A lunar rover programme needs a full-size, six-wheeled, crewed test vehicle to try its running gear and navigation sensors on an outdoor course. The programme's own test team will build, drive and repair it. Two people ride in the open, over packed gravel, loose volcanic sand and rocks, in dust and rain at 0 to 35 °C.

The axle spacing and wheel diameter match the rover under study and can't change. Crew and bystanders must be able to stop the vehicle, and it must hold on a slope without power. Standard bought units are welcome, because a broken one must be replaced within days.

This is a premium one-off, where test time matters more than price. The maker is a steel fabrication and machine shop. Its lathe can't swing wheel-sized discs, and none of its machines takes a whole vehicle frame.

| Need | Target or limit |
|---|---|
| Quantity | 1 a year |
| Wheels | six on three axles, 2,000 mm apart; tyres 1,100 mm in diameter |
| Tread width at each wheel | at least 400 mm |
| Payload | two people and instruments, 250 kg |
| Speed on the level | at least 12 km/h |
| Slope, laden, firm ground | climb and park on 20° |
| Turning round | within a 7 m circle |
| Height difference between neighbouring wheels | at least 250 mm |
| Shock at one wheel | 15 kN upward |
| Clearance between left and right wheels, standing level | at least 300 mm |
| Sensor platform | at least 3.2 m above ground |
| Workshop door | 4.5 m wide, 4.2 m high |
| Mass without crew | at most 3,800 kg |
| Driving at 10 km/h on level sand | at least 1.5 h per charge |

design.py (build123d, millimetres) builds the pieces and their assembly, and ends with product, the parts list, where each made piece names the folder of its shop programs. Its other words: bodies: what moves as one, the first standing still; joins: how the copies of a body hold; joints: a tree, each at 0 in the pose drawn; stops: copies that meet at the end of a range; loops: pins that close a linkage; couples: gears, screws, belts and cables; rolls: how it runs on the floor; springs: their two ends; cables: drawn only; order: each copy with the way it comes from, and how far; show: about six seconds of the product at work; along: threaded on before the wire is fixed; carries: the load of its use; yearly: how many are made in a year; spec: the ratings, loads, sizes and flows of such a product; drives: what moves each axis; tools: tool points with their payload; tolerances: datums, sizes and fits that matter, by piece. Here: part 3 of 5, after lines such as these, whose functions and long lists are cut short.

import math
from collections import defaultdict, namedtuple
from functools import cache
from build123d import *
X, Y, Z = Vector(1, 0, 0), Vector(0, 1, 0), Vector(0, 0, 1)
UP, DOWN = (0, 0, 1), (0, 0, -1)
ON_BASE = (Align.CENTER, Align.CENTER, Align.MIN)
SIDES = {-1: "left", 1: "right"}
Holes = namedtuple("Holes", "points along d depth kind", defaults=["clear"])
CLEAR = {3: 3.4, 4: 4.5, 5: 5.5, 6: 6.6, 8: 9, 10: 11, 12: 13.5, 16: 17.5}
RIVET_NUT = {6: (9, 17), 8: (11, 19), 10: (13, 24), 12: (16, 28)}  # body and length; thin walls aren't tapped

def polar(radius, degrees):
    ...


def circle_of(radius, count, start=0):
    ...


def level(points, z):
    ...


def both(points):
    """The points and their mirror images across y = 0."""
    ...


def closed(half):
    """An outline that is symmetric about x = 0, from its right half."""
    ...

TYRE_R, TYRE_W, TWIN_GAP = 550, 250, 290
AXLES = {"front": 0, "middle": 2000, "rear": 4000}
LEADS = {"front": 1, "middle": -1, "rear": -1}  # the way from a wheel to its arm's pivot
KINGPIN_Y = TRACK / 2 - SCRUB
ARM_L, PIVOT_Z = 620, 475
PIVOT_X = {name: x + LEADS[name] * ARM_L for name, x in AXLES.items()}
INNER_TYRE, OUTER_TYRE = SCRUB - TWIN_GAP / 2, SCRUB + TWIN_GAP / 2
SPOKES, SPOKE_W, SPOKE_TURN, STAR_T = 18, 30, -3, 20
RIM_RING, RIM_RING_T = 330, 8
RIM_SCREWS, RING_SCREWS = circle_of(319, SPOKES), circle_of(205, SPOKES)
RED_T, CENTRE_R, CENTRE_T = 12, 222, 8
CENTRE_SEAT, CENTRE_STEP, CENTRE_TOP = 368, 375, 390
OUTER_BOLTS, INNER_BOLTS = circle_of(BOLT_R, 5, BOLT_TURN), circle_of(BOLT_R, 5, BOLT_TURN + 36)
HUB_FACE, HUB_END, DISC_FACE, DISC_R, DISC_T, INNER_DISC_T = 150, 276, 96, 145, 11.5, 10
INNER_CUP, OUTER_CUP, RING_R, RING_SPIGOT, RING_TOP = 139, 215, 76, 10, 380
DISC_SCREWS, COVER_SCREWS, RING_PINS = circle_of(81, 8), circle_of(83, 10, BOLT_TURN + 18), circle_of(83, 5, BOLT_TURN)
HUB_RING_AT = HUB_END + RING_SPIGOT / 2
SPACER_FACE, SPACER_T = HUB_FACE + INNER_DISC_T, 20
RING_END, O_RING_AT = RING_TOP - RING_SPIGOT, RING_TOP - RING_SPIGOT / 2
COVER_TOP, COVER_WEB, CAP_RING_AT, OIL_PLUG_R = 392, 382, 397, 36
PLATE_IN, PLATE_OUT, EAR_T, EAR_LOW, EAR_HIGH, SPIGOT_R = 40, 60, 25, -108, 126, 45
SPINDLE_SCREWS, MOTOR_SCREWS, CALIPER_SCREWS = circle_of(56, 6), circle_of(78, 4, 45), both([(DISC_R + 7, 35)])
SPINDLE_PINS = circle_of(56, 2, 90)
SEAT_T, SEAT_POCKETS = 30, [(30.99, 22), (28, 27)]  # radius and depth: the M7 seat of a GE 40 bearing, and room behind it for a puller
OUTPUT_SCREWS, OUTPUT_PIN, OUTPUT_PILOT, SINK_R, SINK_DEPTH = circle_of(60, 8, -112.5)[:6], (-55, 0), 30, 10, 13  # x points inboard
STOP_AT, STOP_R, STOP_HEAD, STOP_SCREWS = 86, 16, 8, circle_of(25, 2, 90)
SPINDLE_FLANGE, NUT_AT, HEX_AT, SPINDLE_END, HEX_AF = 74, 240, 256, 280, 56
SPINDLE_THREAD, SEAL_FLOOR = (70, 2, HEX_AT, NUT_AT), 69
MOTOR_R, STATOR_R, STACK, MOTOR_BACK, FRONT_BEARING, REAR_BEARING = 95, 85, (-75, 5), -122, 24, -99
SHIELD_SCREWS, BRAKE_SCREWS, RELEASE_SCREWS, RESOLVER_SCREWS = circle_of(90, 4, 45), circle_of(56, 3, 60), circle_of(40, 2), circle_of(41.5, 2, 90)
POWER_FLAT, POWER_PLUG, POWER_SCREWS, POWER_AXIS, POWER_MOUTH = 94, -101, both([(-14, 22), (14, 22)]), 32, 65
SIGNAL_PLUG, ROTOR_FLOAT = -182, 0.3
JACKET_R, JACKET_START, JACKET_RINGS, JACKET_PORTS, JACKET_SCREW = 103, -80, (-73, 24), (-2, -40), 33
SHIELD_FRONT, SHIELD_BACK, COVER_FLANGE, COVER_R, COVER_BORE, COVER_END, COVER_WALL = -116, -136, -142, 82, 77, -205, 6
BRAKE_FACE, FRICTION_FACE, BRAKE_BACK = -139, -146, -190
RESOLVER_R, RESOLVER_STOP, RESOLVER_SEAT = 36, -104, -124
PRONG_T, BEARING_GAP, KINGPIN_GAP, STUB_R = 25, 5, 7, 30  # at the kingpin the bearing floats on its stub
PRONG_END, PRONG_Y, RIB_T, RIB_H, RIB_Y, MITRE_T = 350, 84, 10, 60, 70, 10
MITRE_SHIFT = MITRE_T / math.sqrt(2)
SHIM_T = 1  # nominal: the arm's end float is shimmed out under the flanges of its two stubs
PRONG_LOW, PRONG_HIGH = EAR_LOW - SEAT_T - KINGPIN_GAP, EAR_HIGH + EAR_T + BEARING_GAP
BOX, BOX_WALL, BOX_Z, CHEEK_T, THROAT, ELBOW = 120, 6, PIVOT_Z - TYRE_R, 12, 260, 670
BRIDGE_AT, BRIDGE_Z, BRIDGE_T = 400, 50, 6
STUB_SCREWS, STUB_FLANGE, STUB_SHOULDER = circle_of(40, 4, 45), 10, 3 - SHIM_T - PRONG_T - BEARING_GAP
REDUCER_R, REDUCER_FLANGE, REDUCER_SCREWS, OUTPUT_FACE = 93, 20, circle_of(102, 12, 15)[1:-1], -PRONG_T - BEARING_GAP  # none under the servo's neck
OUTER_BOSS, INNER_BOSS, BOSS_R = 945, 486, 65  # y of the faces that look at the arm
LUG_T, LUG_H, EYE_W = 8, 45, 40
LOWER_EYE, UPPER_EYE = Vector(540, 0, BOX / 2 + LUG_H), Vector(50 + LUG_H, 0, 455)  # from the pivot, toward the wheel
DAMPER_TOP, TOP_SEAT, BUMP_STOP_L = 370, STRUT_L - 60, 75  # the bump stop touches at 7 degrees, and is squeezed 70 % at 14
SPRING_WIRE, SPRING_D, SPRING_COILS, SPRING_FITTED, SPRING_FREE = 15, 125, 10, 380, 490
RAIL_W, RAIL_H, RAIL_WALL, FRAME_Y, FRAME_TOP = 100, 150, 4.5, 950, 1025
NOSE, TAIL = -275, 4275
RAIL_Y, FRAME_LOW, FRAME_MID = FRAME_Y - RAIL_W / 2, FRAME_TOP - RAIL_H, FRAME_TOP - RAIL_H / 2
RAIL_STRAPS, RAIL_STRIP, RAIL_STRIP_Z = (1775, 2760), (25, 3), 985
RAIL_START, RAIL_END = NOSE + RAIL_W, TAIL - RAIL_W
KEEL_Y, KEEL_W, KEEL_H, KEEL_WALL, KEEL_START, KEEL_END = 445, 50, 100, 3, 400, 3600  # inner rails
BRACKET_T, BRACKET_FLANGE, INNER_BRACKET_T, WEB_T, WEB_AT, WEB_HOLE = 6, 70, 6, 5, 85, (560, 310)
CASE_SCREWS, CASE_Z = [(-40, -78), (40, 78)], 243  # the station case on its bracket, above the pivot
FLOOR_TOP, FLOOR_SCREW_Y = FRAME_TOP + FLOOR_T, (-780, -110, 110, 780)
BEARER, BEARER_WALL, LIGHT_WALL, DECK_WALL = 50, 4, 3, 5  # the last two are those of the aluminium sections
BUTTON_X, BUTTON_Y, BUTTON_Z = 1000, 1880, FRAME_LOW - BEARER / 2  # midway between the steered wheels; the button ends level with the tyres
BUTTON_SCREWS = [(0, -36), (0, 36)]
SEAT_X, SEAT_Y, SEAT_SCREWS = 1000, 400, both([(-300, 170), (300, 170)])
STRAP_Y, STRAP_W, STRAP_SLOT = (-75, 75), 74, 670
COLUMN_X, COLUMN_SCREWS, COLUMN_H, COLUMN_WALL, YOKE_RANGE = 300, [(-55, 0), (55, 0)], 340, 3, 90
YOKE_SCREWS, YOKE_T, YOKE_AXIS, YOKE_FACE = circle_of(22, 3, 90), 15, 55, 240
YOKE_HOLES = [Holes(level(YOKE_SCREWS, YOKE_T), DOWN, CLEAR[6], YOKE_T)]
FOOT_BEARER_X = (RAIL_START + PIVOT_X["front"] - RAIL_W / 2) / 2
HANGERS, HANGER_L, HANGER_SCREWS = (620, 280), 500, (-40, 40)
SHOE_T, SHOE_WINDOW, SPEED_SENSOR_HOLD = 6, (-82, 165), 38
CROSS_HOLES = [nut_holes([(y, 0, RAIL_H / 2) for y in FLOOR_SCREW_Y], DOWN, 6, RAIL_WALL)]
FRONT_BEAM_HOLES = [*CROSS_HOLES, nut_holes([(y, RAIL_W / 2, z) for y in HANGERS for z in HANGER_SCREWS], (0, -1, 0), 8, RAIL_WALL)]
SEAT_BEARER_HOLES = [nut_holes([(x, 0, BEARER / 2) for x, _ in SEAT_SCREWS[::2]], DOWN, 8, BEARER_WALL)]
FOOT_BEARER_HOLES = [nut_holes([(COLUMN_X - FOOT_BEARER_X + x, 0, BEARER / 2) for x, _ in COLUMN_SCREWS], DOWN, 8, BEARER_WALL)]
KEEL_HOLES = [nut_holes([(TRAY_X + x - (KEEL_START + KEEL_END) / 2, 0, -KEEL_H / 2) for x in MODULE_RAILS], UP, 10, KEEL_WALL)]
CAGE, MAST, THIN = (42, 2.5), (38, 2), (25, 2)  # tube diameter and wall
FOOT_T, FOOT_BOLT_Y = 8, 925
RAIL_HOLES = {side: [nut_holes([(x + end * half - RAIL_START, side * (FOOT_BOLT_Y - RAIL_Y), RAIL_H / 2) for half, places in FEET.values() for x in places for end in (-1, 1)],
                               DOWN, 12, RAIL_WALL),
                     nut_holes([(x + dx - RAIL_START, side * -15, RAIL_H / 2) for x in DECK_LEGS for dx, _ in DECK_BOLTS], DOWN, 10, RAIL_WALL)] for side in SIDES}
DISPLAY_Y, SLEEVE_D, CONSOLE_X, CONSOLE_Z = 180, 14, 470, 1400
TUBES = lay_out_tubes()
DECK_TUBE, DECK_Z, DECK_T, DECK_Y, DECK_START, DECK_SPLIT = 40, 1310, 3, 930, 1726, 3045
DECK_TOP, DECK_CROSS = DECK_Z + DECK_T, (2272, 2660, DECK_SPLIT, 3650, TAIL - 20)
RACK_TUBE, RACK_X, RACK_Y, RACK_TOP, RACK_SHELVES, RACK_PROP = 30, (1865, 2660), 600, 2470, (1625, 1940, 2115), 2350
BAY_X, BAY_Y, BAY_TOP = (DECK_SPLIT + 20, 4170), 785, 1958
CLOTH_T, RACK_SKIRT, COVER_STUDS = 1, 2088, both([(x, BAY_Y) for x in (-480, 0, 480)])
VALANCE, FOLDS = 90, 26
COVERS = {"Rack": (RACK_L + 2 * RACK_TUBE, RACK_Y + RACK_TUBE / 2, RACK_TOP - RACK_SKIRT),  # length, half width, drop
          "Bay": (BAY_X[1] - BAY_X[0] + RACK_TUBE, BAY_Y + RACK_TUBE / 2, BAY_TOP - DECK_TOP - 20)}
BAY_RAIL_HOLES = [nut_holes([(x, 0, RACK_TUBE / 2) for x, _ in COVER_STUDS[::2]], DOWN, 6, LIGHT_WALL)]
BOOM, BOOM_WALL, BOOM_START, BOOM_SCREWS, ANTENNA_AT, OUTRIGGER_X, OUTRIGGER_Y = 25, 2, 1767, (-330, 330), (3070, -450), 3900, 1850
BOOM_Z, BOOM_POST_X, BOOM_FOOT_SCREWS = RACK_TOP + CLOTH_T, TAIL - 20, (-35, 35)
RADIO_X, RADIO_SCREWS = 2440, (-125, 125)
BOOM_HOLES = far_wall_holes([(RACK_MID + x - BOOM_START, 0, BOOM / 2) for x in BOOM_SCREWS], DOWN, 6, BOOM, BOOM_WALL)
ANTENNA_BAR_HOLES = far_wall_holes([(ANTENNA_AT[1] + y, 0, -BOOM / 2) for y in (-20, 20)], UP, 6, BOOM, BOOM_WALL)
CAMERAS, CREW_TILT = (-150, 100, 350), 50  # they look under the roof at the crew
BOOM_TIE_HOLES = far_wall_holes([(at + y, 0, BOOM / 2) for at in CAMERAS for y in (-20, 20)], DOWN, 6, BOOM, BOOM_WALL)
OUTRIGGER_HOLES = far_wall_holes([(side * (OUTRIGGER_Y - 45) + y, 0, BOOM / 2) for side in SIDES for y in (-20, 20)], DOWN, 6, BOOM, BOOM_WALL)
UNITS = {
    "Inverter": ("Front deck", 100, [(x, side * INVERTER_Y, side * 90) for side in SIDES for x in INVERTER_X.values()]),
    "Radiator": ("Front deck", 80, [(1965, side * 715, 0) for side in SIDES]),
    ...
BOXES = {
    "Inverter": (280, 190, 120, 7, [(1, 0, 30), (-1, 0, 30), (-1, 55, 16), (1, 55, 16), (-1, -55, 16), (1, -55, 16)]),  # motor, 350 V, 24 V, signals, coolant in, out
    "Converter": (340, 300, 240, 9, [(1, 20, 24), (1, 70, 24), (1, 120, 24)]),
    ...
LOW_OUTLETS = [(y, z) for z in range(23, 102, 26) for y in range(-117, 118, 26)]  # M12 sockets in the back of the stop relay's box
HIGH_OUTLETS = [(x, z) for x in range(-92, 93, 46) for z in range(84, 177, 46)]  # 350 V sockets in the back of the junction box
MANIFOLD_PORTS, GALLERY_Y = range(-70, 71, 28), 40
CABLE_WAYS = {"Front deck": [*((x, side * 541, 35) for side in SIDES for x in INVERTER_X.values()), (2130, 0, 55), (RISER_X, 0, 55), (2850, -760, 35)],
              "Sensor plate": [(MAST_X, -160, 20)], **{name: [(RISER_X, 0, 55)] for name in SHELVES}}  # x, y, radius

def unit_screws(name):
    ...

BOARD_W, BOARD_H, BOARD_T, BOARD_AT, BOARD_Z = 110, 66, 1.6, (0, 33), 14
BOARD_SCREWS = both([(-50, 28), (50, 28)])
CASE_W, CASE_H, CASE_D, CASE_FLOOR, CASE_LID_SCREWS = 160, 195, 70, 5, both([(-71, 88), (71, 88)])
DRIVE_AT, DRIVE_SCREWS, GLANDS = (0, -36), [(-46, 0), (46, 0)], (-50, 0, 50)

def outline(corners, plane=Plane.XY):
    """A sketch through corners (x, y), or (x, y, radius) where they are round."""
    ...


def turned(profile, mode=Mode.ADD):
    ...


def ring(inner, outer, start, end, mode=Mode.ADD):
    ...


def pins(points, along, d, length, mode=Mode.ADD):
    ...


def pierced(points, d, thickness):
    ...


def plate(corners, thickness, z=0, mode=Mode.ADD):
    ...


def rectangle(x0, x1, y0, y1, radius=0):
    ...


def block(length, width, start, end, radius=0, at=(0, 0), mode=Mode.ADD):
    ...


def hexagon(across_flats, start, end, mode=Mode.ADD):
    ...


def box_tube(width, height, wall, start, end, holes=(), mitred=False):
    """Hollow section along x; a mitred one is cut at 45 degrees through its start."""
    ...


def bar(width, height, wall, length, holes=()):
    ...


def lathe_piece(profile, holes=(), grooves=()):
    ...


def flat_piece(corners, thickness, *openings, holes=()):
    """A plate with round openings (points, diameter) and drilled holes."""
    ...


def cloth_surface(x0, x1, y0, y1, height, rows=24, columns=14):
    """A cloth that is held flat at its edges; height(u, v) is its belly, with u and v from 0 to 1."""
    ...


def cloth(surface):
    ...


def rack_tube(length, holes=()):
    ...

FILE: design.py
def make_bay_rail():
    return rack_tube(BAY_X[1] - BAY_X[0] - RACK_TUBE, BAY_RAIL_HOLES)


def make_bay_cross_rail():
    return rack_tube(2 * BAY_Y - RACK_TUBE)


def cover_top(frame, holes):
    """A cloth over the top of a frame with a valance on each side, drawn with its top down."""
    length, half_width, _ = COVERS[frame]
    inner = half_width + CLOTH_T
    with BuildPart() as top:
        half = [(inner + CLOTH_T, 0, 2 * CLOTH_T), (inner + CLOTH_T, VALANCE), (inner, VALANCE), (inner, CLOTH_T, CLOTH_T)]
        extrude(outline(closed(half), Plane.YZ), length / 2, both=True)
        pierced(holes, CLEAR[6], CLOTH_T)
    return top.part


def panel_surface(frame, end):
    """A side or end panel, hanging from y = 0 in slanted folds."""
    length, half_width, drop = COVERS[frame]
    half, depth = (half_width + 2 * CLOTH_T, FOLDS) if end else (length / 2, FOLDS if frame == "Bay" else 10)

    def fold(u, v):
        free = min(1, v * drop / (drop - VALANCE))
        return depth * (1 - (2 * u - 1) ** 4) * 45 * free ** 2 * (1 - free) ** 4 * (0.6 + 0.4 * math.sin((2 * u + 0.35 * v) * half / 55))
    return cloth_surface(-half, half, -drop, 0, fold, 36, 14)


def make_rack_cover():
    return cover_top("Rack", both([(x, RACK_Y) for x in BOOM_SCREWS]))


def make_rack_side():
    return cloth(panel_surface("Rack", end=False))


def make_rack_curtain():
    return cloth(panel_surface("Rack", end=True))


def make_bay_cover():
    return cover_top("Bay", COVER_STUDS)


def make_bay_side():
    return cloth(panel_surface("Bay", end=False))


def make_bay_curtain():
    return cloth(panel_surface("Bay", end=True))


def make_cover_screw():
    with BuildPart() as screw:
        turned([(0, -20), (3, -20), (3, 0), (11, 0), (11, 1.5), (5, 4), (0, 4)])
        hexagon(4, 1.5, 4, Mode.SUBTRACT)
    return screw.part


def make_cover_tab():
    """Webbing that strengthens the tarpaulin's corner."""
    return flat_piece(rectangle(-48, 48, -25, 25, 3), 2)


def make_boom():
    return box_tube(BOOM, BOOM, BOOM_WALL, 0, TAIL - BOOM_START, BOOM_HOLES)


def make_boom_tie():
    return bar(BOOM, BOOM, BOOM_WALL, 2 * RACK_Y - BOOM, BOOM_TIE_HOLES)


def make_antenna_bar():
    return bar(BOOM, BOOM, BOOM_WALL, 2 * RACK_Y - BOOM, ANTENNA_BAR_HOLES)


def make_outrigger():
    return bar(BOOM, BOOM, BOOM_WALL, 2 * OUTRIGGER_Y, OUTRIGGER_HOLES)


def make_boom_post():
    return box_tube(BOOM, BOOM, BOOM_WALL, 0, BOOM_Z - DECK_TOP - 6)


def make_boom_foot():
    return flat_piece(rectangle(-20, 20, -48, 48, 5), 6, ([(0, y) for y in BOOM_FOOT_SCREWS], CLEAR[6]))


# ================================================================ Driver's station
def make_column():
    return box_tube(50, 50, COLUMN_WALL, 0, COLUMN_H)


def make_column_plate():
    return flat_piece(rectangle(-72, 72, -38, 38, 8), FOOT_T, (COLUMN_SCREWS, CLEAR[8]))


def make_yoke():
    half = [(45, -40, 25), (70, -22, 20), (113, -22, 10), (113, -55, 14), (148, -55, 14), (148, 80, 14), (113, 80, 14), (113, 18, 10), (70, 18, 20), (45, 40, 25)]
    return flat_piece(closed(half), YOKE_T, holes=YOKE_HOLES)


def make_steering_unit():
    """Its axis is z; its foot faces -y."""
    with BuildPart() as unit:
        turned([(0, -80), (50, -80, 5), (50, 80, 5), (25, 80), (25, 190), (12.05, 190), (12.05, 70), (40, 70), (40, 50), (0, 50)])
        block(60, 15, -70, 70, at=(0, 7.5 - YOKE_AXIS))
        block(12, 14, 50, 70, at=(0, -33))  # the stop that the shaft's vane meets
        pins([(0, -YOKE_AXIS, z) for z, _ in COLUMN_SCREWS], (0, 1, 0), 8, 14, Mode.SUBTRACT)
        pins([(0, 0, -80)], DOWN, 16, 14)
    return unit.part


def make_steering_shaft():
    with BuildPart() as shaft:
        turned([(0, 50.05), (24, 50.05), (24, 69.95), (12, 69.95), (12, YOKE_FACE - 16), (32, YOKE_FACE - 16), (32, YOKE_FACE), (0, YOKE_FACE)])
        plate([(-38, 6), (38, 6), (27, 27), (-27, 27)], 18, 51)
        pins(level(YOKE_SCREWS, YOKE_FACE), DOWN, 6, 14, Mode.SUBTRACT)
    return shaft.part


def make_seat():
    back = [(-280, 60, 20), (90, 30, 30), (185, 620), (195, 865, 30), (110, 870, 35), (95, 640), (10, 125, 50), (-280, 150, 35)]
    wing = [(-270, 50, 20), (98, 26, 20), (190, 600, 30), (70, 630, 40), (-5, 400, 80), (-70, 225, 70), (-270, 195, 40)]
    with BuildPart() as seat:
        extrude(outline(back, Plane.XZ), 140, both=True)
        extrude(outline([(-275, 55, 20), (94, 28, 30), (187, 610, 30), (90, 625, 20), (5, 130, 50), (-275, 155, 35)], Plane.XZ), 200, both=True)
        for y in (-190, 245):
            extrude(outline(wing, Plane.XZ.offset(y)), 55, dir=(0, 1, 0))
        for y in {y for _, y in SEAT_SCREWS}:
            block(640, 36, 0, 8, 6, at=(0, y))
            block(300, 12, 8, 70, at=(-80, y))
        pierced(SEAT_SCREWS, CLEAR[8], 8)
        for y in STRAP_Y:
            block(200, STRAP_W + 6, STRAP_SLOT - 12, STRAP_SLOT + 12, at=(140, y), mode=Mode.SUBTRACT)
        block(STRAP_W, 400, 130, 152, at=(-170, 0))  # lap belt
        pins([(-170, 0, 152)], UP, 76, 22)  # buckle
    return seat.part


def make_harness_strap():
    """From the harness bar through the seat's slot, and down its back to the buckle; drawn about the seat's origin."""
    bar_ = TUBES["Harness bar"].a - Vector(SEAT_X, 0, FLOOR_TOP)
    with BuildPart() as strap:
        with BuildSketch(Plane.XZ):
            with BuildLine():
                FilletPolyline((bar_.X, bar_.Z - CAGE[0] / 2 - 1), (88, STRAP_SLOT), (2, 195), (-115, 160), radius=14)
                offset(amount=1)
            make_face()
            with Locations((bar_.X, bar_.Z)):
                Circle(CAGE[0] / 2 + 2.5)
                Circle(CAGE[0] / 2, mode=Mode.SUBTRACT)
            with Locations(Pos(40, 420) * Rot(0, 0, -10), Pos(-105, 164) * Rot(0, 0, -73)):  # adjuster and tongue
                Rectangle(10, 44)
        extrude(amount=STRAP_W / 2, both=True)
    return strap.part


def make_grab_strap():
    with BuildPart() as strap:
        ring(CAGE[0] / 2, CAGE[0] / 2 + 2, -STRAP_W / 2, STRAP_W / 2)
        block(2, 520, -STRAP_W / 2, STRAP_W / 2, at=(CAGE[0] / 2 + 1, -260))
    return strap.part


def make_console():
    with BuildPart() as console:
        turned([(0, -20), (30, -20), (30, 25), (0, 25)])
        block(150, 80, 22, 80, 12, at=(-35, 0))
        turned([(0, 80), (10, 80), (10, 92), (20, 92), (20, 104, 5), (0, 104)])  # stop button
        pins([(-75, 0, 80)], UP, 22, 45)  # drive selector
        ring(0, CAGE[0] / 2 + 0.1, -20, 15.2, Mode.SUBTRACT)
        block(10, 20, -9, 9, at=(30, 0))
        pins([(35, 0, 0)], (-1, 0, 0), CLEAR[6], 20, Mode.SUBTRACT)
        pins([(-15, 0, 0)], (-1, 0, 0), 6, 16, Mode.SUBTRACT)
    return console.part


def make_display():
    with BuildPart() as display:
        block(36, 50, 8, 60, 4)
        pins([(0, -40, 0)], (0, 1, 0), CAGE[0], 80, Mode.SUBTRACT)
        pins([(0, 0, 0)], UP, SLEEVE_D + 1, CAGE[0] / 2, Mode.SUBTRACT)
        block(34, 340, 50, 245, 8)
        block(4, 316, 62, 233, at=(17, 0), mode=Mode.SUBTRACT)
        pins([(0, 0, 15)], UP, 8, 26, Mode.SUBTRACT)
    return display.part


def make_spacer_sleeve():
    return lathe_piece([(4.2, -CAGE[0] / 2), (SLEEVE_D / 2, -CAGE[0] / 2), (SLEEVE_D / 2, CAGE[0] / 2), (4.2, CAGE[0] / 2)])


def make_side_display():
    with BuildPart() as display:
        case(220, 110, 24, 50)
        block(196, 90, 22, 24, mode=Mode.SUBTRACT)
    return display.part


def make_mirror():
    with BuildPart() as mirror_:
        with Locations((0, 0, 185)):
            Box(85, 170, 290)
        fillet(mirror_.edges(), 38)
        block(12, 110, 95, 275, at=(42, 0), mode=Mode.SUBTRACT)
        turned([(0, -12), (4, -12), (4, 0), (9, 0), (9, 45), (0, 45)])
    return mirror_.part


def make_head_lamp():
    with BuildPart() as lamp:
        block(64, 100, -215, 0, 24)
        fillet(lamp.edges().group_by(Axis.Z)[0], 20)
        ring(0, 3, -14, 0, Mode.SUBTRACT)
    return lamp.part


def make_indicator():
    with BuildPart() as lamp:
        block(42, 40, -135, 0, 10)
        fillet(lamp.edges().group_by(Axis.Z)[0], 8)
        ring(0, 3, -14, 0, Mode.SUBTRACT)
    return lamp.part


def make_stop_button():
    with BuildPart() as button:
        block(44, 88, 0, 6, 6)
        block(44, 56, 6, 30, 6)
        turned([(0, 30), (10, 30), (10, 36), (20, 36), (20, 48, 5), (0, 48)])
        pierced(BUTTON_SCREWS, CLEAR[5], 6)
    return button.part

# ================================================================ Bought electrics and sensors
def case(length, width, height, half=0):
    """A unit's housing, with two M6 holes in its base."""
    block(length, width, 0, height, min(10, width / 5))
    if half:
        pins([(-half, 0, 0), (half, 0, 0)], UP, 6, 14, Mode.SUBTRACT)


def ribs(length, width, z, height, count):
    with Locations((0, 0, z)):
        with GridLocations(1, width / (count - 1), 1, count):
            Box(length, 4, height, align=ON_BASE)


def electronics(name, outlets=()):
    length, width, height, fins, sockets = BOXES[name]
    with BuildPart() as unit:
        case(length, width, height, UNITS[name][1])
        if fins:
            ribs(length - 30, width - 30, height, 16, fins)
        for way, y, d in sockets:
            pins([(way * length / 2, y, height / 2)], (way, 0, 0), d, 22)
        for y, z in outlets:
            pins([(length / 2, y, z)], (1, 0, 0), 16, 14)
    return unit.part


def make_inverter():
    return electronics("Inverter")


def make_converter():
    return electronics("Converter")


def make_charger():
    return electronics("Charger")


def make_buffer_battery():
    return electronics("Buffer battery")


def make_inertial_unit():
    return electronics("Inertial unit")


def make_network_switch():
    return electronics("Network switch")


def make_stop_relay():
    return electronics("Stop relay", LOW_OUTLETS)


def make_controller():
    return electronics("Controller")


def make_computer():
    return electronics("Computer")


def make_logger():
    return electronics("Logger")


def make_radiator():
    with BuildPart() as radiator:
        case(240, 70, 245, UNITS["Radiator"][1])
        with Locations((0, -35, 122)):
            with GridLocations(18, 1, 12, 1):
                Box(9, 12, 200, mode=Mode.SUBTRACT)
        pins([(0, 35, 122)], (0, 1, 0), 200, 40)  # fan
        pins([(120, 0, 30), (120, 0, 215)], (1, 0, 0), 18, 16)
    return radiator.part


def make_junction_box():
    half = UNITS["Junction box"][1]
    with BuildPart() as box:
        for x in (-half, half):
            block(26, 120, 0, 110, 4, at=(x, 0))
        block(290, 170, 110, 145, 8)
        pins([(-half, 0, 0), (half, 0, 0)], UP, 6, 14, Mode.SUBTRACT)
        block(150, 120, 145, 205, 12, at=(-20, 0))
        pins([(-130, 0, 250)], (1, 0, 0), 95, 215)  # line filter
        pins([(x, -85, 128) for x in (-70, -20, 40)], (0, -1, 0), 30, 14)
        block(250, 60, 55, 205, 6, at=(0, 55))
        pins([(x, 85, z) for x, z in HIGH_OUTLETS], (0, 1, 0), 32, 22)
    return box.part


def make_coolant_tank():
    with BuildPart() as tank:
        with Locations((0, -65, 320)):
            Box(130, 225, 120)
        fillet(tank.edges(), 42)
        case(64, 26, 20, UNITS["Coolant tank"][1])
        block(26, 26, 20, 275)
        pins([(0, -65, 378)], UP, 44, 14)
    return tank.part


def make_brake_unit():
    with BuildPart() as unit:
        case(320, 150, 24, UNITS["Brake unit"][1])
        block(130, 120, 24, 170, 6, at=(-40, 0))  # valve block
        pins([(25, 0, 85)], (1, 0, 0), 96, 125)  # pump motor
        pins([(-130, -35, 24), (-130, 35, 24)], UP, 48, 165)  # accumulators
        pins([(x, -60, z) for x in (-85, -45, -5) for z in (60, 120)], (0, -1, 0), 20, 22)  # solenoids
        block(90, 80, 170, 205, 14, at=(-30, 0))  # its own reservoir, above the pump and every caliper
        pins([(-30, 0, 205)], UP, 40, 10)
    return unit.part


def make_coolant_pump():
    with BuildPart() as pump:
        case(120, 80, 20, UNITS["Coolant pump"][1])
        pins([(-70, 0, 60)], (1, 0, 0), 86, 140)
        pins([(-90, 0, 60)], (1, 0, 0), 18, 180)
    return pump.part


def make_coolant_manifold():
    """The supply gallery lies on +y, the return on -y."""
    with BuildPart() as manifold:
        case(180, 120, 50, UNITS["Coolant manifold"][1])
        pins(level(both([(x, GALLERY_Y) for x in MANIFOLD_PORTS]), 50), UP, 9, 22)
        pins([(-90, side * GALLERY_Y, 25) for side in SIDES], (-1, 0, 0), 16, 25)
    return manifold.part


def make_extinguisher():
    with BuildPart() as bottle:
        turned([(0, 0), (85, 0, 8), (85, 190), (70, 228), (22, 250), (22, 270), (0, 270)])
        pins([(way * UNITS["Extinguisher"][1], 0, 0) for way in SIDES], UP, 6, 14, Mode.SUBTRACT)
    return bottle.part


def make_pedal_unit():
    with BuildPart() as unit:
        case(260, 180, 24, UNITS["Pedal unit"][1])
        for x in (-95, 25):
            extrude(outline([(-60, 24), (-30, 24), (70, 180), (55, 190)], Plane.YZ.offset(x)), 70, dir=(1, 0, 0))
        pins([(-114, -80, 38)], (0, 1, 0), 32, 160)  # tandem master cylinder
    return unit.part


def make_brake_reservoir():
    with BuildPart() as unit:
        case(170, 130, 16, UNITS["Brake reservoir"][1])
        for x, y in both([(-72, 52), (72, 52)]):
            block(20, 20, 16, 220, at=(x, y))
        block(170, 130, 205, 222)
        block(128, 88, 205, 222, mode=Mode.SUBTRACT)
        pins([(0, 0, 16)], UP, 40, 60)
        turned([(0, 70), (38, 70, 8), (38, 175, 6), (22, 175), (22, 195), (0, 195)])
    return unit.part


def make_lidar():
    return lathe_piece([(0, 0), (82, 0), (82, 38), (79, 38), (79, 40), (0, 40)], [Holes(level(circle_of(UNITS["Lidar"][1], 2), 0), UP, 6, 14)])


def make_lidar_window():
    return lathe_piece([(0, 40), (81, 40), (81, 100), (0, 100)])


def make_lidar_cap():
    return lathe_piece([(0, 100), (82, 100), (82, 138, 8), (0, 141)])


def antenna(radius):
    profile = [(0, 0), (32, 0), (32, 22), (radius, 36), (radius, 48, 4), (radius / 2, 60), (0, 63)]
    return lathe_piece(profile, [Holes(level(circle_of(20, 2), 0), UP, 6, 14)])


def make_mast_antenna():
    return antenna(65)


def make_satellite_antenna():
    return antenna(100)


def camera(size):
    with BuildPart() as unit:
        case(70, size, 45, 20)
        pins([(0, size / 2, 24)], (0, 1, 0), 32, 28)
    return unit.part


def make_mast_camera():
    return camera(80)


def make_camera():
    return camera(55)


def make_crew_camera():
    with BuildPart() as unit:
        case(70, 55, 45, 20)
        pins([(0, 12, 28)], (0, *polar(1, CREW_TILT)), 32, 48)
    return unit.part


def make_speed_sensor():
    with BuildPart() as sensor:
        case(96, 56, 50, SPEED_SENSOR_HOLD)
        pins([(0, 0, 50)], UP, 14, 14)
        pins([(0, 0, 0)], DOWN, 32, SHOE_T - 1)  # lens
    return sensor.part


def make_radio():
    """Its back is z = 0; y is up."""
    with BuildPart() as radio:
        block(2 * RADIO_SCREWS[1] + 24, 28, 0, 6, 4)
        block(120, 60, 0, 14)
        block(210, 260, 12, 75, 18, at=(0, 85))
        with Locations((0, 85, 75)):
            with GridLocations(14, 122, 13, 2):
                Box(6, 108, 10, mode=Mode.SUBTRACT)
        pins([(-75, -45, 45), (62, -45, 45)], (0, -1, 0), 22, 195)
        pierced([(x, 0) for x in RADIO_SCREWS], CLEAR[6], 6)
    return radio.part


def make_station_case():
    with BuildPart() as box:
        block(CASE_W, CASE_H, 0, CASE_D, 12)
        block(CASE_W - 10, CASE_H - 10, CASE_FLOOR, CASE_D, 7, mode=Mode.SUBTRACT)
        pins(level(CASE_LID_SCREWS, 0), UP, 13, CASE_D)
        pins(level(CASE_LID_SCREWS, CASE_D), DOWN, 4, 12, Mode.SUBTRACT)
        for (x0, y0), points, d in ((BOARD_AT, BOARD_SCREWS, 3), (DRIVE_AT, DRIVE_SCREWS, 4)):
            pins([(x0 + x, y0 + y, 0) for x, y in points], UP, d + 4, BOARD_Z)
            pins([(x0 + x, y0 + y, BOARD_Z) for x, y in points], DOWN, d, 10, Mode.SUBTRACT)
        block(70, 50, CASE_FLOOR, BOARD_Z, at=DRIVE_AT)  # heat pad
        pierced(CASE_SCREWS, CLEAR[6], CASE_FLOOR)
        pins([(-CASE_W, y, 50) for y in GLANDS], (1, 0, 0), 20, 2 * CASE_W, Mode.SUBTRACT)
    return box.part


def make_case_lid():
    with BuildPart() as lid:
        block(CASE_W, CASE_H, 0, 5, 12)
        block(CASE_W - 36, CASE_H - 44, 5, 9, 12)
        pierced(CASE_LID_SCREWS, CLEAR[4], 5)
    return lid.part


def make_steering_drive():
    with BuildPart() as drive:
        block(102, 56, 0, 4, 4)
        block(80, 56, 4, 46, 3)
        pierced(DRIVE_SCREWS, CLEAR[4], 4)
    return drive.part


def make_station_board():
    return flat_piece(rectangle(-BOARD_W / 2, BOARD_W / 2, -BOARD_H / 2, BOARD_H / 2), BOARD_T, (BOARD_SCREWS, 3.2))


# ================================================================ Standard parts
CAP_HEAD = {3: (5.5, 2.5), 4: (7, 3), 5: (8.5, 4), 6: (10, 5), 8: (13, 6), 10: (16, 8), 12: (18, 10), 16: (24, 14)}  # ISO 4762: head, key
HEX_HEAD = {8: (13, 5.3), 16: (24, 10)}  # ISO 4017: across flats, height
WASHER_T = 3  # ISO 7089 M16


def make_screw(d, length):
    head, key = CAP_HEAD[d]
    with BuildPart() as screw:
        turned([(0, -length), (d / 2, -length), (d / 2, 0), (head / 2, 0), (head / 2, d), (0, d)])
        hexagon(key, 0.45 * d, d, Mode.SUBTRACT)
    return screw.part


def make_bolt(d, length):
    with BuildPart() as bolt:
        across, height = HEX_HEAD[d]
        hexagon(across, 0, height)
        ring(0, d / 2, -length, 0)
    return bolt.part


def make_lock_nut():
    with BuildPart() as nut:
        hexagon(24, 0, 14.8)
        turned([(0, 14.8), (11.3, 14.8), (9.6, 19.6), (0, 19.6)])
        ring(0, 8, 0, 20, Mode.SUBTRACT)
    return nut.part


def make_washer():
    return lathe_piece([(8.5, 0), (15, 0), (15, WASHER_T), (8.5, WASHER_T)])


def make_rivet_nut(d):  # its flush head and its bulge are left out
    body, length = RIVET_NUT[d]
    return lathe_piece([(d / 2, -length), (body / 2, -length, 0.5), (body / 2, 0), (d / 2, 0)])


def make_spring_pin():
    """It gives where the holes of hub and ring gear are out of line."""
    with BuildPart() as pin:
        turned([(2.5, 0), (4, 0, 0.8), (4, 24, 0.8), (2.5, 24)])
        block(4, 1, 0, 24, at=(3, 0), mode=Mode.SUBTRACT)
    return pin.part


def make_dowel(d, length):
    return lathe_piece([(0, 0), (d / 2, 0, 0.5), (d / 2, length, 0.5), (0, length)])


# ================================================================ Where each copy stands, and the order in which it is fitted
# All screws are set in medium thread locker. Those of M10 and over, and the hub gear's, are class 10.9, the others 8.8.
# Wheel nuts and the inner wheel's screws are tightened to 200 N m: 70 kN each, and 150 N/mm2 on the aluminium.
places, bodies, joins, order = defaultdict(list), defaultdict(list, frame=[]), [], []
joints, loops, couples, stops, springs, drives, rolling = [], [], [], [], [], [], []


def axes(origin, z=Z, x=None):
    return Plane(origin, x_dir=x or (X if abs(Vector(z).X) < 0.9 else Y), z_dir=z).location


def laid(origin, x, y, way, thickness):
    """The place of a plate with its outline along x and y, and its thickness from origin toward way."""
    normal = x.cross(y)
    return axes(Vector(origin) + way * thickness * (normal.dot(way) < 0), normal, x)


def spot(place, point):
    return (place * Pos(*point)).position


def copy(piece, place, body="frame"):
    places[piece].append(place)
    bodies[body].append(f"{piece}-{len(places[piece])}")
    return bodies[body][-1]


def join(kind, name, *others):
    joins.extend([name, other, kind] for other in others)


class Bench:
    """The steps that build the vehicle, or a group that is built aside."""

    def __init__(self, name=None, body="frame"):
        self.name, self.body, self.steps = name, body, [] if name else order

    def on(self, body):
        """The same bench, for what moves with another body."""
        other = Bench(self.name, body)
        other.steps = self.steps
        return other

    def step(self, names, way=None, travel=0, then=None):
        """then: a second move on the way out, where the first doesn't lead into the open."""
        route = {"from": [round(v, 4) for v in way], "travel": round(travel)} if way else {}
        self.steps.append({"put": list(names), **({"path": [[round(v, 2) for v in move] for move in (way * travel, then)]} if then else route)})

    def put(self, piece, place, way=None, travel=200, body=None, **held):
        """Fits one copy from way; held gives its joins, such as weld=[copies]."""
        name = copy(piece, place, body or self.body)
        self.step([name], way, travel)
        for kind, others in held.items():
            join(kind, name, *([others] if isinstance(others, str) else others))
        return name

    def many(self, piece, where, way=None, travel=200, body=None, **held):
        names = [copy(piece, place, body or self.body) for place in where]
        self.step(names, way, travel)
        for name in names:
            for kind, others in held.items():
                join(kind, name, *([others] if isinstance(others, str) else others))
        return names

    def unit(self, parts, place, way, travel):
        """The parts (piece, body) of one bought unit."""
        names = [copy(piece, place, body) for piece, body in parts]
        self.step(names, way, travel)
        return names

    def screws(self, d, length, points, way, body=None, kind="Screw", then=None):
        self.step([copy(f"{kind} M{d}x{length}", axes(point, way), body or self.body) for point in points], way, length + (40 if then else 5), then)

    def rivet_nuts(self, table, *hosts):
        """One in each hole of the table, in each of the hosts."""
        for host in hosts:
            piece, number = host.rsplit("-", 1)
            place = places[piece][int(number) - 1]
            for points, along, body, *_ in table:
                screw, way = next(d for d, size in RIVET_NUT.items() if size[0] == body), place.position - spot(place, along)
                self.many(f"Rivet nut M{screw}", [axes(spot(place, point), way) for point in points], way, 35, crimp=host)

    def tie(self, piece, place, kind, *others):
        name = copy(piece, place, self.body)
        self.steps.append({"put": [name], "in_place": "tied"})
        join(kind, name, *others)
        return name

    def take(self, group, way, travel, then=None):
        self.steps.append({"group": group.name, "steps": group.steps})
        self.step([f"@{group.name}"], way, travel, then)


class Station:
    """One of the six wheel stations. Its own axes start at the kingpin: toward the arm's pivot, outward, up."""

    def __init__(self, axle, side):
        self.axle, self.side, self.name = axle, side, f"{axle} {SIDES[side]}"
        self.out, self.toward = Y * side, X * LEADS[axle]
        self.centre = Vector(AXLES[axle], side * KINGPIN_Y, TYRE_R)
        self.shaft = axes(self.centre, self.out, self.toward)
        self.hub = axes(self.centre, self.out, X * -side) * Rot(0, 0, SPOKE_TURN)
        self.arm, self.knuckle, self.wheel, self.rotor, self.carrier, self.damper, self.rod = (
            f"{self.name} {body}" for body in ("arm", "knuckle", "wheel", "rotor", "carrier", "damper", "rod"))
        self.eyes = [self.pivot(KINGPIN_Y - ELBOW) - self.toward * eye.X + Z * eye.Z for eye in (LOWER_EYE, UPPER_EYE)]
        self.case = axes(self.pivot(FRAME_Y + BRACKET_T) + Z * CASE_Z, self.out, X * -side)

    def at(self, along, outward, up):
        return self.centre + self.toward * along + self.out * outward + Z * up

    def pivot(self, y):
        return Vector(PIVOT_X[self.axle], self.side * y, PIVOT_Z)

    def joint(self, name, kind, on, moves, at, axis, **more):
        joints.append({"name": f"{self.name} {name}", "type": kind, "on": on, "moves": moves, "at": tuple(at), "axis": tuple(axis), **more})
        return joints[-1]["name"]


STATIONS = [Station(axle, side) for axle in AXLES for side in SIDES]
vehicle = Bench()


def ring_of(place, points, z):
    return [spot(place, point) for point in level(points, z)]


def stand_units(bench, host, top, thickness, ways):
    """Screws each named unit onto its sheet; ways: the side that it comes from."""
    for name, way in ways.items():
        for x, y, turn in UNITS[name][2]:
            parts = (name, "Lidar window", "Lidar cap") if name == "Lidar" else (name,)
            bench.unit([(part, "frame") for part in parts], Pos(x, y, top) * Rot(0, 0, turn), way or Y * math.copysign(1, y), 400 if way == Z else 1500)
        bench.screws(6, 12 if thickness <= DECK_T else 16, level(unit_screws(name), top - thickness), -Z, then=way * 1500 if host.endswith("shelf") else None)


def line_cable_ways(bench, host, z):
    for x, y, r in CABLE_WAYS[host]:
        bench.put(f"Grommet {2 * r}", Pos(x, y, z), Z, 15)


def build_chassis():
    """Box sections and brackets, MIG welded, with each pair of finished pivot bosses on a mandrel. The rivet nuts go in after painting."""
    across = lambda x, z: axes((x, 0, z), Z, Y)
    left = vehicle.put("Rail left", Pos(RAIL_START, -RAIL_Y, FRAME_MID))
    cross = {axle: vehicle.put("Cross member", across(x, FRAME_MID), Y, weld=left) for axle, x in PIVOT_X.items()}
    rails = {-1: left, 1: vehicle.put("Rail right", Pos(RAIL_START, RAIL_Y, FRAME_MID), Y, weld=cross.values())}
    nose = vehicle.put("Front beam", across(NOSE + RAIL_W / 2, FRAME_MID), -X, weld=rails.values())
    tail = vehicle.put("Rear beam", across(TAIL - RAIL_W / 2, FRAME_MID), X, weld=rails.values())
    keels = {side: vehicle.put("Inner rail", Pos((KEEL_START + KEEL_END) / 2, side * KEEL_Y, FRAME_LOW - KEEL_H / 2), -Z, weld=cross.values()) for side in SIDES}
    bearer_z = FRAME_TOP - BEARER / 2
    seats = vehicle.many("Seat bearer", [Pos(SEAT_X, side * SEAT_Y + y, bearer_z) for side in SIDES for _, y in SEAT_SCREWS[:2]], Z, weld=[cross["front"], cross["middle"]])
    foot, _ = vehicle.many("Foot bearer", [Pos(FOOT_BEARER_X, side * SEAT_Y, bearer_z) for side in SIDES], Z, weld=[nose, cross["front"]])
    for side, rail in rails.items():
        vehicle.put("Rail strip", axes(((RAIL_START + RAIL_END) / 2, side * (FRAME_Y + RAIL_STRIP[1] / 2), RAIL_STRIP_Z), Y * side), Y * side, 60, weld=rail)
        middle = (KEEL_Y + KEEL_W / 2 + BUTTON_Y - BRACKET_T) / 2
        arm = vehicle.put("Button arm", across(BUTTON_X, BUTTON_Z) * Pos(side * middle, 0, 0), -Z, weld=[rail, keels[side]])
        vehicle.put("Button plate", laid((BUTTON_X, side * (BUTTON_Y - BRACKET_T), BUTTON_Z), X, Z, Y * side, BRACKET_T), Y * side, weld=arm)
    for beam, x in ((nose, NOSE + RAIL_W / 2), (tail, TAIL - RAIL_W / 2)):
        for side in SIDES:
            vehicle.put("Beam end plate", laid((x, side * FRAME_Y, FRAME_MID), X, Z, Y * side, BRACKET_T), Y * side, weld=beam)
    vehicle.put("Nose strip", laid((NOSE, -590, FRAME_LOW + 35), Y, Z, -X, BRACKET_T), -X, weld=nose)
    vehicle.put("Tow eye", laid((NOSE, sum(HANGERS) / 2 - 10, FRAME_MID), -X, Z, Y, 20), -X, weld=nose)
    for s in STATIONS:
        keel_face = KEEL_Y + KEEL_W / 2
        inner = vehicle.put("Inner bracket", laid(s.pivot(keel_face), X, Z, s.out, INNER_BRACKET_T), -Z, 500, weld=[keels[s.side], cross[s.axle]])
        outer = vehicle.put("Pivot bracket", axes(s.pivot(FRAME_Y + BRACKET_T), -s.out, X * s.side), s.out, weld=rails[s.side])
        vehicle.put("Pivot boss", axes(s.pivot(OUTER_BOSS), s.out), s.out, 60, weld=outer)
        vehicle.put("Pivot boss", axes(s.pivot(INNER_BOSS), -s.out), -s.out, 60, weld=inner)
        vehicle.many("Bracket web", [laid(s.pivot(0) + way * WEB_AT, s.out, Z, way, WEB_T) for way in (X, -X)], -Z, 600, weld=[inner, outer, rails[s.side]])
        for way in (s.out, -s.out):
            base = s.eyes[1] + s.toward * LUG_H + way * EYE_W / 2
            vehicle.put("Strut lug", laid(base, Z, -s.toward, way, LUG_T), -s.toward, 100, weld=cross[s.axle])
    for table, hosts in ((FRONT_BEAM_HOLES, [nose]), (CROSS_HOLES, cross.values()), (SEAT_BEARER_HOLES, seats),
                         (FOOT_BEARER_HOLES, [foot]), (KEEL_HOLES, keels.values())):
        vehicle.rivet_nuts(table, *hosts)
    lugs = [axes((PIVOT_X["rear"], y, FRAME_TOP), Z, way) for y, way in zip(FLOOR_SCREW_Y[1:3], (X, -X))]
    vehicle.many("Earth lug", lugs, Z, 30)
    vehicle.screws(6, 20, [spot(lug, (0, 0, 2)) for lug in lugs], Z)
    for side, rail in rails.items():
        vehicle.rivet_nuts(RAIL_HOLES[side], rail)
        for x in RAIL_STRAPS:
            vehicle.tie("Rail strap", axes((x, side * RAIL_Y, FRAME_MID), X, Y * side), "tie", rail)


def seat_bearing(bench, host, face, way, stub_body, magnet):
    """A GE 40 spherical plain bearing in the blind seat of host, whose face looks toward way. It takes up what welding leaves out of line."""
    if magnet:
        bench.put("Magnet", axes(face - way * SEAT_POCKETS[1][1], way), way, 40, glue=host)
    outer, _ = bench.unit([("Pivot bearing outer", bench.body), ("Pivot bearing inner", stub_body)], axes(face - way * SEAT_POCKETS[0][1] / 2, way), way, 40)
    join("press", outer, host)


def fit_stub(bench, face, way, across, sensor, shimmed=True):
    place = axes(face + way * SHIM_T * shimmed, way, across)
    if shimmed:
        bench.put("Shim", axes(face, way, across), way, 20)
    bench.put("Stub", place, way, 70)
    bench.screws(10, 30, ring_of(place, STUB_SCREWS, STUB_FLANGE), way)
    bench.put("Angle sensor" if sensor else "Stub plug", place * Pos(0, 0, STUB_FLANGE), way, 80 if sensor else 20)


def build_motor(s):
    """The stator is bonded, as the warm housing would let go of a press fit. Shield, cover, elbows and sockets are set in liquid gasket."""
    bench, at = Bench(f"{s.name} motor", s.knuckle), lambda z: s.shaft * Pos(0, 0, z)
    housing = bench.put("Motor housing", s.shaft)
    bench.many("Jacket O-ring", [at(z) for z in JACKET_RINGS], s.out, 140)
    bench.put("Water jacket", s.shaft, s.out, 140)
    bench.screws(5, 16, [s.at(-JACKET_R, JACKET_SCREW, 0)], -s.toward)
    bench.many("Hose elbow", [axes(s.at(-JACKET_R, z, 0), -s.toward, Z) for z in JACKET_PORTS], -s.toward, 20)
    bench.put("Stator", s.shaft, -s.out, 170, glue=housing)
    socket_at = axes(s.at(POWER_FLAT, POWER_PLUG, 0), s.toward, s.out)  # the stator's leads are crimped to it through the open end
    bench.put("Power socket", socket_at, s.toward, 40)
    bench.screws(4, 12, ring_of(socket_at, POWER_SCREWS, 4), s.toward)
    rotor = Bench(f"{s.name} rotor set", s.rotor)
    s.rotor_shaft = rotor.put("Rotor shaft", s.shaft)
    s.magnets = rotor.put("Rotor", s.shaft, -s.out, 220, press=s.rotor_shaft)
    for z, way in ((FRONT_BEARING, s.out), (REAR_BEARING, -s.out)):
        _, inner = rotor.unit([("Motor bearing outer", s.knuckle), ("Motor bearing inner", s.rotor)], at(z), way, 100)
        join("press", inner, s.rotor_shaft)
    bench.take(rotor, -s.out, 220)
    bench.put("Motor seal", at(45), s.out, 50, press=housing)
    bench.put("End shield", s.shaft, -s.out, 110)
    _, lobe = bench.unit([("Resolver stator", s.knuckle), ("Resolver rotor", s.rotor)], s.shaft, -s.out, 80)
    join("glue", lobe, s.rotor_shaft)
    bench.screws(4, 12, ring_of(s.shaft, RESOLVER_SCREWS, RESOLVER_SEAT - 3), -s.out)
    bench.unit([("Holding brake", s.knuckle), ("Brake rotor", s.rotor)], s.shaft, -s.out, 90)
    bench.screws(6, 65, ring_of(s.shaft, BRAKE_SCREWS, BRAKE_BACK), -s.out)
    bench.put("Motor cover", s.shaft, -s.out, 100)
    bench.screws(5, 30, ring_of(s.shaft, SHIELD_SCREWS, COVER_FLANGE), -s.out)
    bench.many("Cover plug", [axes(point, -s.out) for point in ring_of(s.shaft, RELEASE_SCREWS, COVER_END)], -s.out, 20)  # over the brake's release screws
    bench.put("Signal socket", axes(s.at(COVER_R, SIGNAL_PLUG, 0), s.toward), s.toward, 20)
    s.stator = f"Stator-{len(places['Stator'])}"
    return bench


def build_hub(s):
    bench = Bench(f"{s.name} hub", s.wheel)
    s.hub_body = bench.put("Hub", s.hub)
    for z, way in ((INNER_CUP, -s.out), (OUTER_CUP, s.out)):
        cup, _ = bench.unit([("Hub bearing cup", s.wheel), ("Hub bearing cone", s.knuckle)], axes(s.at(0, z, 0), way), way, 60 if z == INNER_CUP else 180)
        join("press", cup, s.hub_body)
    bench.put("Hub seal", s.hub * Pos(0, 0, 94), -s.out, 30, press=s.hub_body)
    bench.put("Cover O-ring", s.hub * Pos(0, 0, HUB_RING_AT), s.out, 20)
    bench.many("Spring pin", [s.hub * Pos(x, y, HUB_END - 12) for x, y in RING_PINS], s.out, 40, press=s.hub_body)
    bench.put("Brake disc", s.hub * Pos(0, 0, DISC_FACE - DISC_T), -s.out, 30)
    bench.screws(10, 30, ring_of(s.hub, DISC_SCREWS, DISC_FACE - DISC_T), -s.out)
    return bench


def build_knuckle(s):
    bench, inward = Bench(f"{s.name} knuckle set", s.knuckle), -s.out
    web = bench.put("Knuckle plate", laid(s.at(0, PLATE_IN, 0), s.toward, Z, s.out, PLATE_OUT - PLATE_IN))
    s.upper_ear = bench.put("Upper ear", axes(s.at(0, 0, EAR_HIGH + EAR_T), -Z, inward), Z, 50, weld=web)
    lower = bench.put("Lower ear", axes(s.at(0, 0, EAR_LOW), -Z, inward), -Z, 50, weld=web)
    seat_bearing(bench, lower, s.at(0, 0, EAR_LOW - SEAT_T), -Z, s.arm, True)
    spindle = bench.put("Spindle", s.shaft, s.out, 40)
    bench.put("Spindle seal", s.shaft * Pos(0, 0, SEAL_FLOOR - 7), inward, 40, press=spindle)
    bench.many("Dowel 10x20", [s.shaft * Pos(x, y, PLATE_OUT - 10) for x, y in SPINDLE_PINS], s.out, 40, press=web)
    bench.screws(12, 30, ring_of(s.shaft, SPINDLE_SCREWS, SPINDLE_FLANGE), s.out)
    return bench


def fit_wheel_drive(bench, s):
    inward = -s.out
    bench.take(build_motor(s), inward, 48, s.toward * 400)
    bench.screws(8, 35, ring_of(s.shaft, MOTOR_SCREWS, PLATE_OUT), s.out, kind="Bolt")  # a spanner frees the motor from behind the disc
    bench.take(build_hub(s), s.out, 230)
    bench.put("Spindle nut", s.shaft * Pos(0, 0, NUT_AT), s.out, 160)
    gear = [copy("Ring gear", s.hub, s.wheel), *(copy(piece, s.shaft, body) for piece, body in (("Fixed carrier", s.knuckle), ("Input carrier", s.carrier), ("Sun shaft", s.rotor)))]
    bench.step(gear, s.out, 340)
    s.ring_gear, _, s.input_carrier, s.sun = gear  # keyed by spring pins, hexagon and flats; the cover's screws clamp the ring to the hub
    lid = Bench(f"{s.name} hub lid", s.wheel)
    s.hub_cover = lid.put("Hub cover", s.hub)
    lid.put("Cover O-ring", s.hub * Pos(0, 0, O_RING_AT), inward, 20)
    cap_ring = lid.put("Cap O-ring", s.hub * Pos(0, 0, CAP_RING_AT), s.out, 20)
    bench.take(lid, s.out, 30)
    bench.screws(8, 130, ring_of(s.hub, COVER_SCREWS, COVER_TOP), s.out, s.wheel)
    bench.put("Oil plug", s.hub * Pos(OIL_PLUG_R, 0, COVER_WEB), s.out, 40, s.wheel)  # turned to axle height, it sets the oil level
    bench.put("Hub cap", s.hub, s.out, 30, s.wheel, press=cap_ring)
    bench.put("Caliper", s.shaft, s.toward, 120)
    bench.screws(12, 40, ring_of(s.shaft, CALIPER_SCREWS, PLATE_IN), inward)


def build_arm(s):
    """MIG welded with the pivot's finished seats on a mandrel. The kingpin's seats in lower prong and knuckle are bored after welding."""
    bench, inward = Bench(f"{s.name} arm set", s.arm), -s.out
    elbow, reach = s.at(0, -ELBOW, BOX_Z), BEARING_GAP + SEAT_T
    neck = bench.put("Arm neck", laid(elbow + s.out * MITRE_SHIFT, s.out, s.toward, Z, 0))
    across = (s.toward - s.out).normalized()
    mitre = bench.put("Mitre plate", axes(elbow - across * MITRE_T / 2, across, s.toward + s.out), across, 60, weld=neck)
    beam = bench.put("Arm beam", laid(elbow + s.toward * MITRE_SHIFT, s.toward, s.out, Z, 0), s.toward, weld=mitre)
    tube = bench.put("Pivot tube", axes(s.pivot((OUTER_BOSS + INNER_BOSS) / 2), Z, Y), s.toward, weld=beam)
    ends = [bench.put("Pivot end", axes(s.pivot(y), way), way, 60, weld=tube) for y, way in ((OUTER_BOSS - reach, s.out), (INNER_BOSS + reach, inward))]
    bench.put("Neck cap", laid(s.at(0, -THROAT, BOX_Z), s.toward, Z, s.out, 4), s.out, 60, weld=neck)
    cheeks = [bench.put("Yoke cheek", laid(s.centre + way * BOX / 2, inward, Z, way, CHEEK_T), way, 60, weld=neck) for way in (s.toward, -s.toward)]
    bench.put("Cable bridge", laid(s.at(0, -BRIDGE_AT, BRIDGE_Z), s.toward, Z, inward, BRIDGE_T), Z, 120, weld=cheeks)
    bench.put("Lower prong", axes(s.at(0, 0, PRONG_LOW), -Z, inward), -Z, 60, weld=cheeks)
    top = axes(s.at(0, 0, PRONG_HIGH + PRONG_T), Z, inward)
    upper = bench.put("Upper prong", top * Pos(0, 0, -PRONG_T), Z, 60, weld=cheeks)
    bench.many("Prong rib", [laid(top.position + way * RIB_Y, inward, Z, way, RIB_T) for way in (s.toward, -s.toward)], Z, 60, weld=upper)
    for way in (s.out, inward):
        bench.put("Strut lug", laid(s.eyes[0] - Z * LUG_H + way * EYE_W / 2, s.toward, Z, way, LUG_T), Z, 100, weld=beam)
    for along in (215, 345):
        bench.tie("Arm strap", axes(elbow + s.toward * along, s.toward, s.out), "tie", beam)
    seat_bearing(bench, ends[0], s.pivot(OUTER_BOSS - BEARING_GAP), s.out, "frame", True)
    seat_bearing(bench, ends[1], s.pivot(INNER_BOSS + BEARING_GAP), inward, "frame", False)
    bench.take(build_knuckle(s), s.out, 350)
    knuckle, under = bench.on(s.knuckle), axes(s.at(0, 0, PRONG_LOW - PRONG_T), -Z, inward)
    knuckle.put("Dowel 10x20", top * Pos(*OUTPUT_PIN, OUTPUT_FACE - 10), Z, 60, press=s.upper_ear)
    s.servo, s.output = bench.unit([("Steering servo", s.arm), ("Steering output", s.knuckle)], top, Z, 120)
    bench.screws(10, 40, ring_of(top, REDUCER_SCREWS, REDUCER_FLANGE), Z)
    knuckle.screws(12, 30, ring_of(top, OUTPUT_SCREWS, OUTPUT_FACE - EAR_T + SINK_DEPTH), -Z, then=s.toward * 400)
    fit_stub(bench, under.position, -Z, inward, True, shimmed=False)
    bench.put("Stop pin", under * Pos(STOP_AT, 0, 0), -Z, 90)
    bench.screws(8, 20, ring_of(under * Pos(STOP_AT, 0, 0), STOP_SCREWS, STOP_HEAD), -Z)
    fit_wheel_drive(knuckle, s)
    return bench


def fit_strut(s):
    low, high = s.eyes
    way = (high - low).normalized()
    bench, place = Bench(f"{s.name} strut", s.damper), axes(low, way, Y.cross(way))
    s.tube, s.piston = copy("Damper tube", place, s.damper), copy("Damper rod", place, s.rod)
    bench.step([s.tube, s.piston, copy("Bump stop", place, s.rod), copy("Eye ball", axes(low, Y), s.arm), copy("Eye ball", axes(high, Y), "frame")])
    seat = place * Pos(0, 0, TOP_SEAT - SPRING_FITTED)
    spring = bench.put("Spring", seat, -way, 560, "frame")  # it rides on the strut
    bench.put("Spring seat", seat, -way, 180)
    springs.append({"copy": spring, "from": [s.damper, tuple(seat.position)], "to": [s.rod, tuple(low + way * TOP_SEAT)]})
    vehicle.take(bench, (Z - way * way.Z).normalized(), 150, Z * 700)
    for eye, body in ((low, s.arm), (high, "frame")):
        head, nut = (axes(eye + way * (EYE_W / 2 + LUG_T), way) for way in (-s.out, s.out))
        for seat, way in ((head, -s.out), (nut, s.out)):
            vehicle.put("Washer M16", seat, way, 30, body)
        vehicle.put("Strut bolt", head * Pos(0, 0, WASHER_T), -s.out, 95, body)
        vehicle.put("Lock nut M16", nut * Pos(0, 0, WASHER_T), s.out, 29, body)


def fit_station_case(s):
    inside = lambda at, points, z: ring_of(s.case * Pos(*at), points, z)
    vehicle.put("Station case", s.case, s.out, 100)
    vehicle.screws(6, 12, inside((0, 0), CASE_SCREWS, CASE_FLOOR), s.out)  # set in sealant
    vehicle.put("Steering drive", s.case * Pos(*DRIVE_AT, BOARD_Z), s.out, 100)
    vehicle.screws(4, 12, inside(DRIVE_AT, DRIVE_SCREWS, BOARD_Z + 4), s.out)
    vehicle.put("Station board", s.case * Pos(*BOARD_AT, BOARD_Z), s.out, 100)
    vehicle.screws(3, 8, inside(BOARD_AT, BOARD_SCREWS, BOARD_Z + BOARD_T), s.out)
    for way in (X, -X):
        vehicle.many("Cable gland", [axes(spot(s.case, (0, y, 50)) + way * CASE_W / 2, way) for y in GLANDS], way, 20)
    vehicle.put("Case lid", s.case * Pos(0, 0, CASE_D), s.out, 40)
    vehicle.screws(4, 12, inside((0, 0), CASE_LID_SCREWS, CASE_D + 5), s.out)


def fit_wheels(s):
    def tyred(bench, rim, tyre, z, way):
        names = [*(copy(piece, s.hub * Pos(0, 0, z), s.wheel) for piece in rim), copy(tyre, axes(s.at(0, z, 0), Y, -Z), s.wheel)]
        bench.step(names, way, 420)
        return names[-1]

    s.tyres = [tyred(vehicle, ["Inner rim", "Inner disc"], "Inner tyre", INNER_TYRE, s.out)]
    vehicle.put("Wheel spacer", s.hub, s.out, 300, s.wheel)
    seats = ring_of(s.hub, INNER_BOLTS, SPACER_FACE + SPACER_T)
    for seat, point in zip(seats, ring_of(s.hub, INNER_BOLTS, 0)):
        vehicle.put("Washer M16", axes(seat, s.out), (point - s.centre).normalized(), 50, s.wheel)
    vehicle.many("Screw M16x55", [axes(seat + s.out * WASHER_T, s.out) for seat in seats], s.out, 260, s.wheel)
    vehicle.many("Wheel stud", [axes(point, s.out) for point in ring_of(s.hub, OUTER_BOLTS, CENTRE_SEAT)], s.out, 40, s.wheel)
    bench = Bench(f"{s.name} outer wheel", s.wheel)
    s.tyres.append(tyred(bench, ["Outer rim"], "Tyre", OUTER_TYRE, None))
    bench.put("Spoke star", s.hub * Pos(0, 0, RIM_RING - STAR_T), -s.out, 150)
    bench.screws(8, 25, ring_of(s.hub, RIM_SCREWS, RIM_RING + RIM_RING_T), s.out)
    bench.put("Wheel centre", s.hub, s.out, 200)
    bench.put("Clamp ring", s.hub * Pos(0, 0, RIM_RING + CENTRE_T), s.out, 200)
    bench.screws(8, 40, ring_of(s.hub, RING_SCREWS, RIM_RING - STAR_T), -s.out)
    vehicle.take(bench, s.out, 250)
    vehicle.many("Wheel nut", [axes(point, s.out) for point in ring_of(s.hub, OUTER_BOLTS, CENTRE_TOP)], s.out, 30, s.wheel)
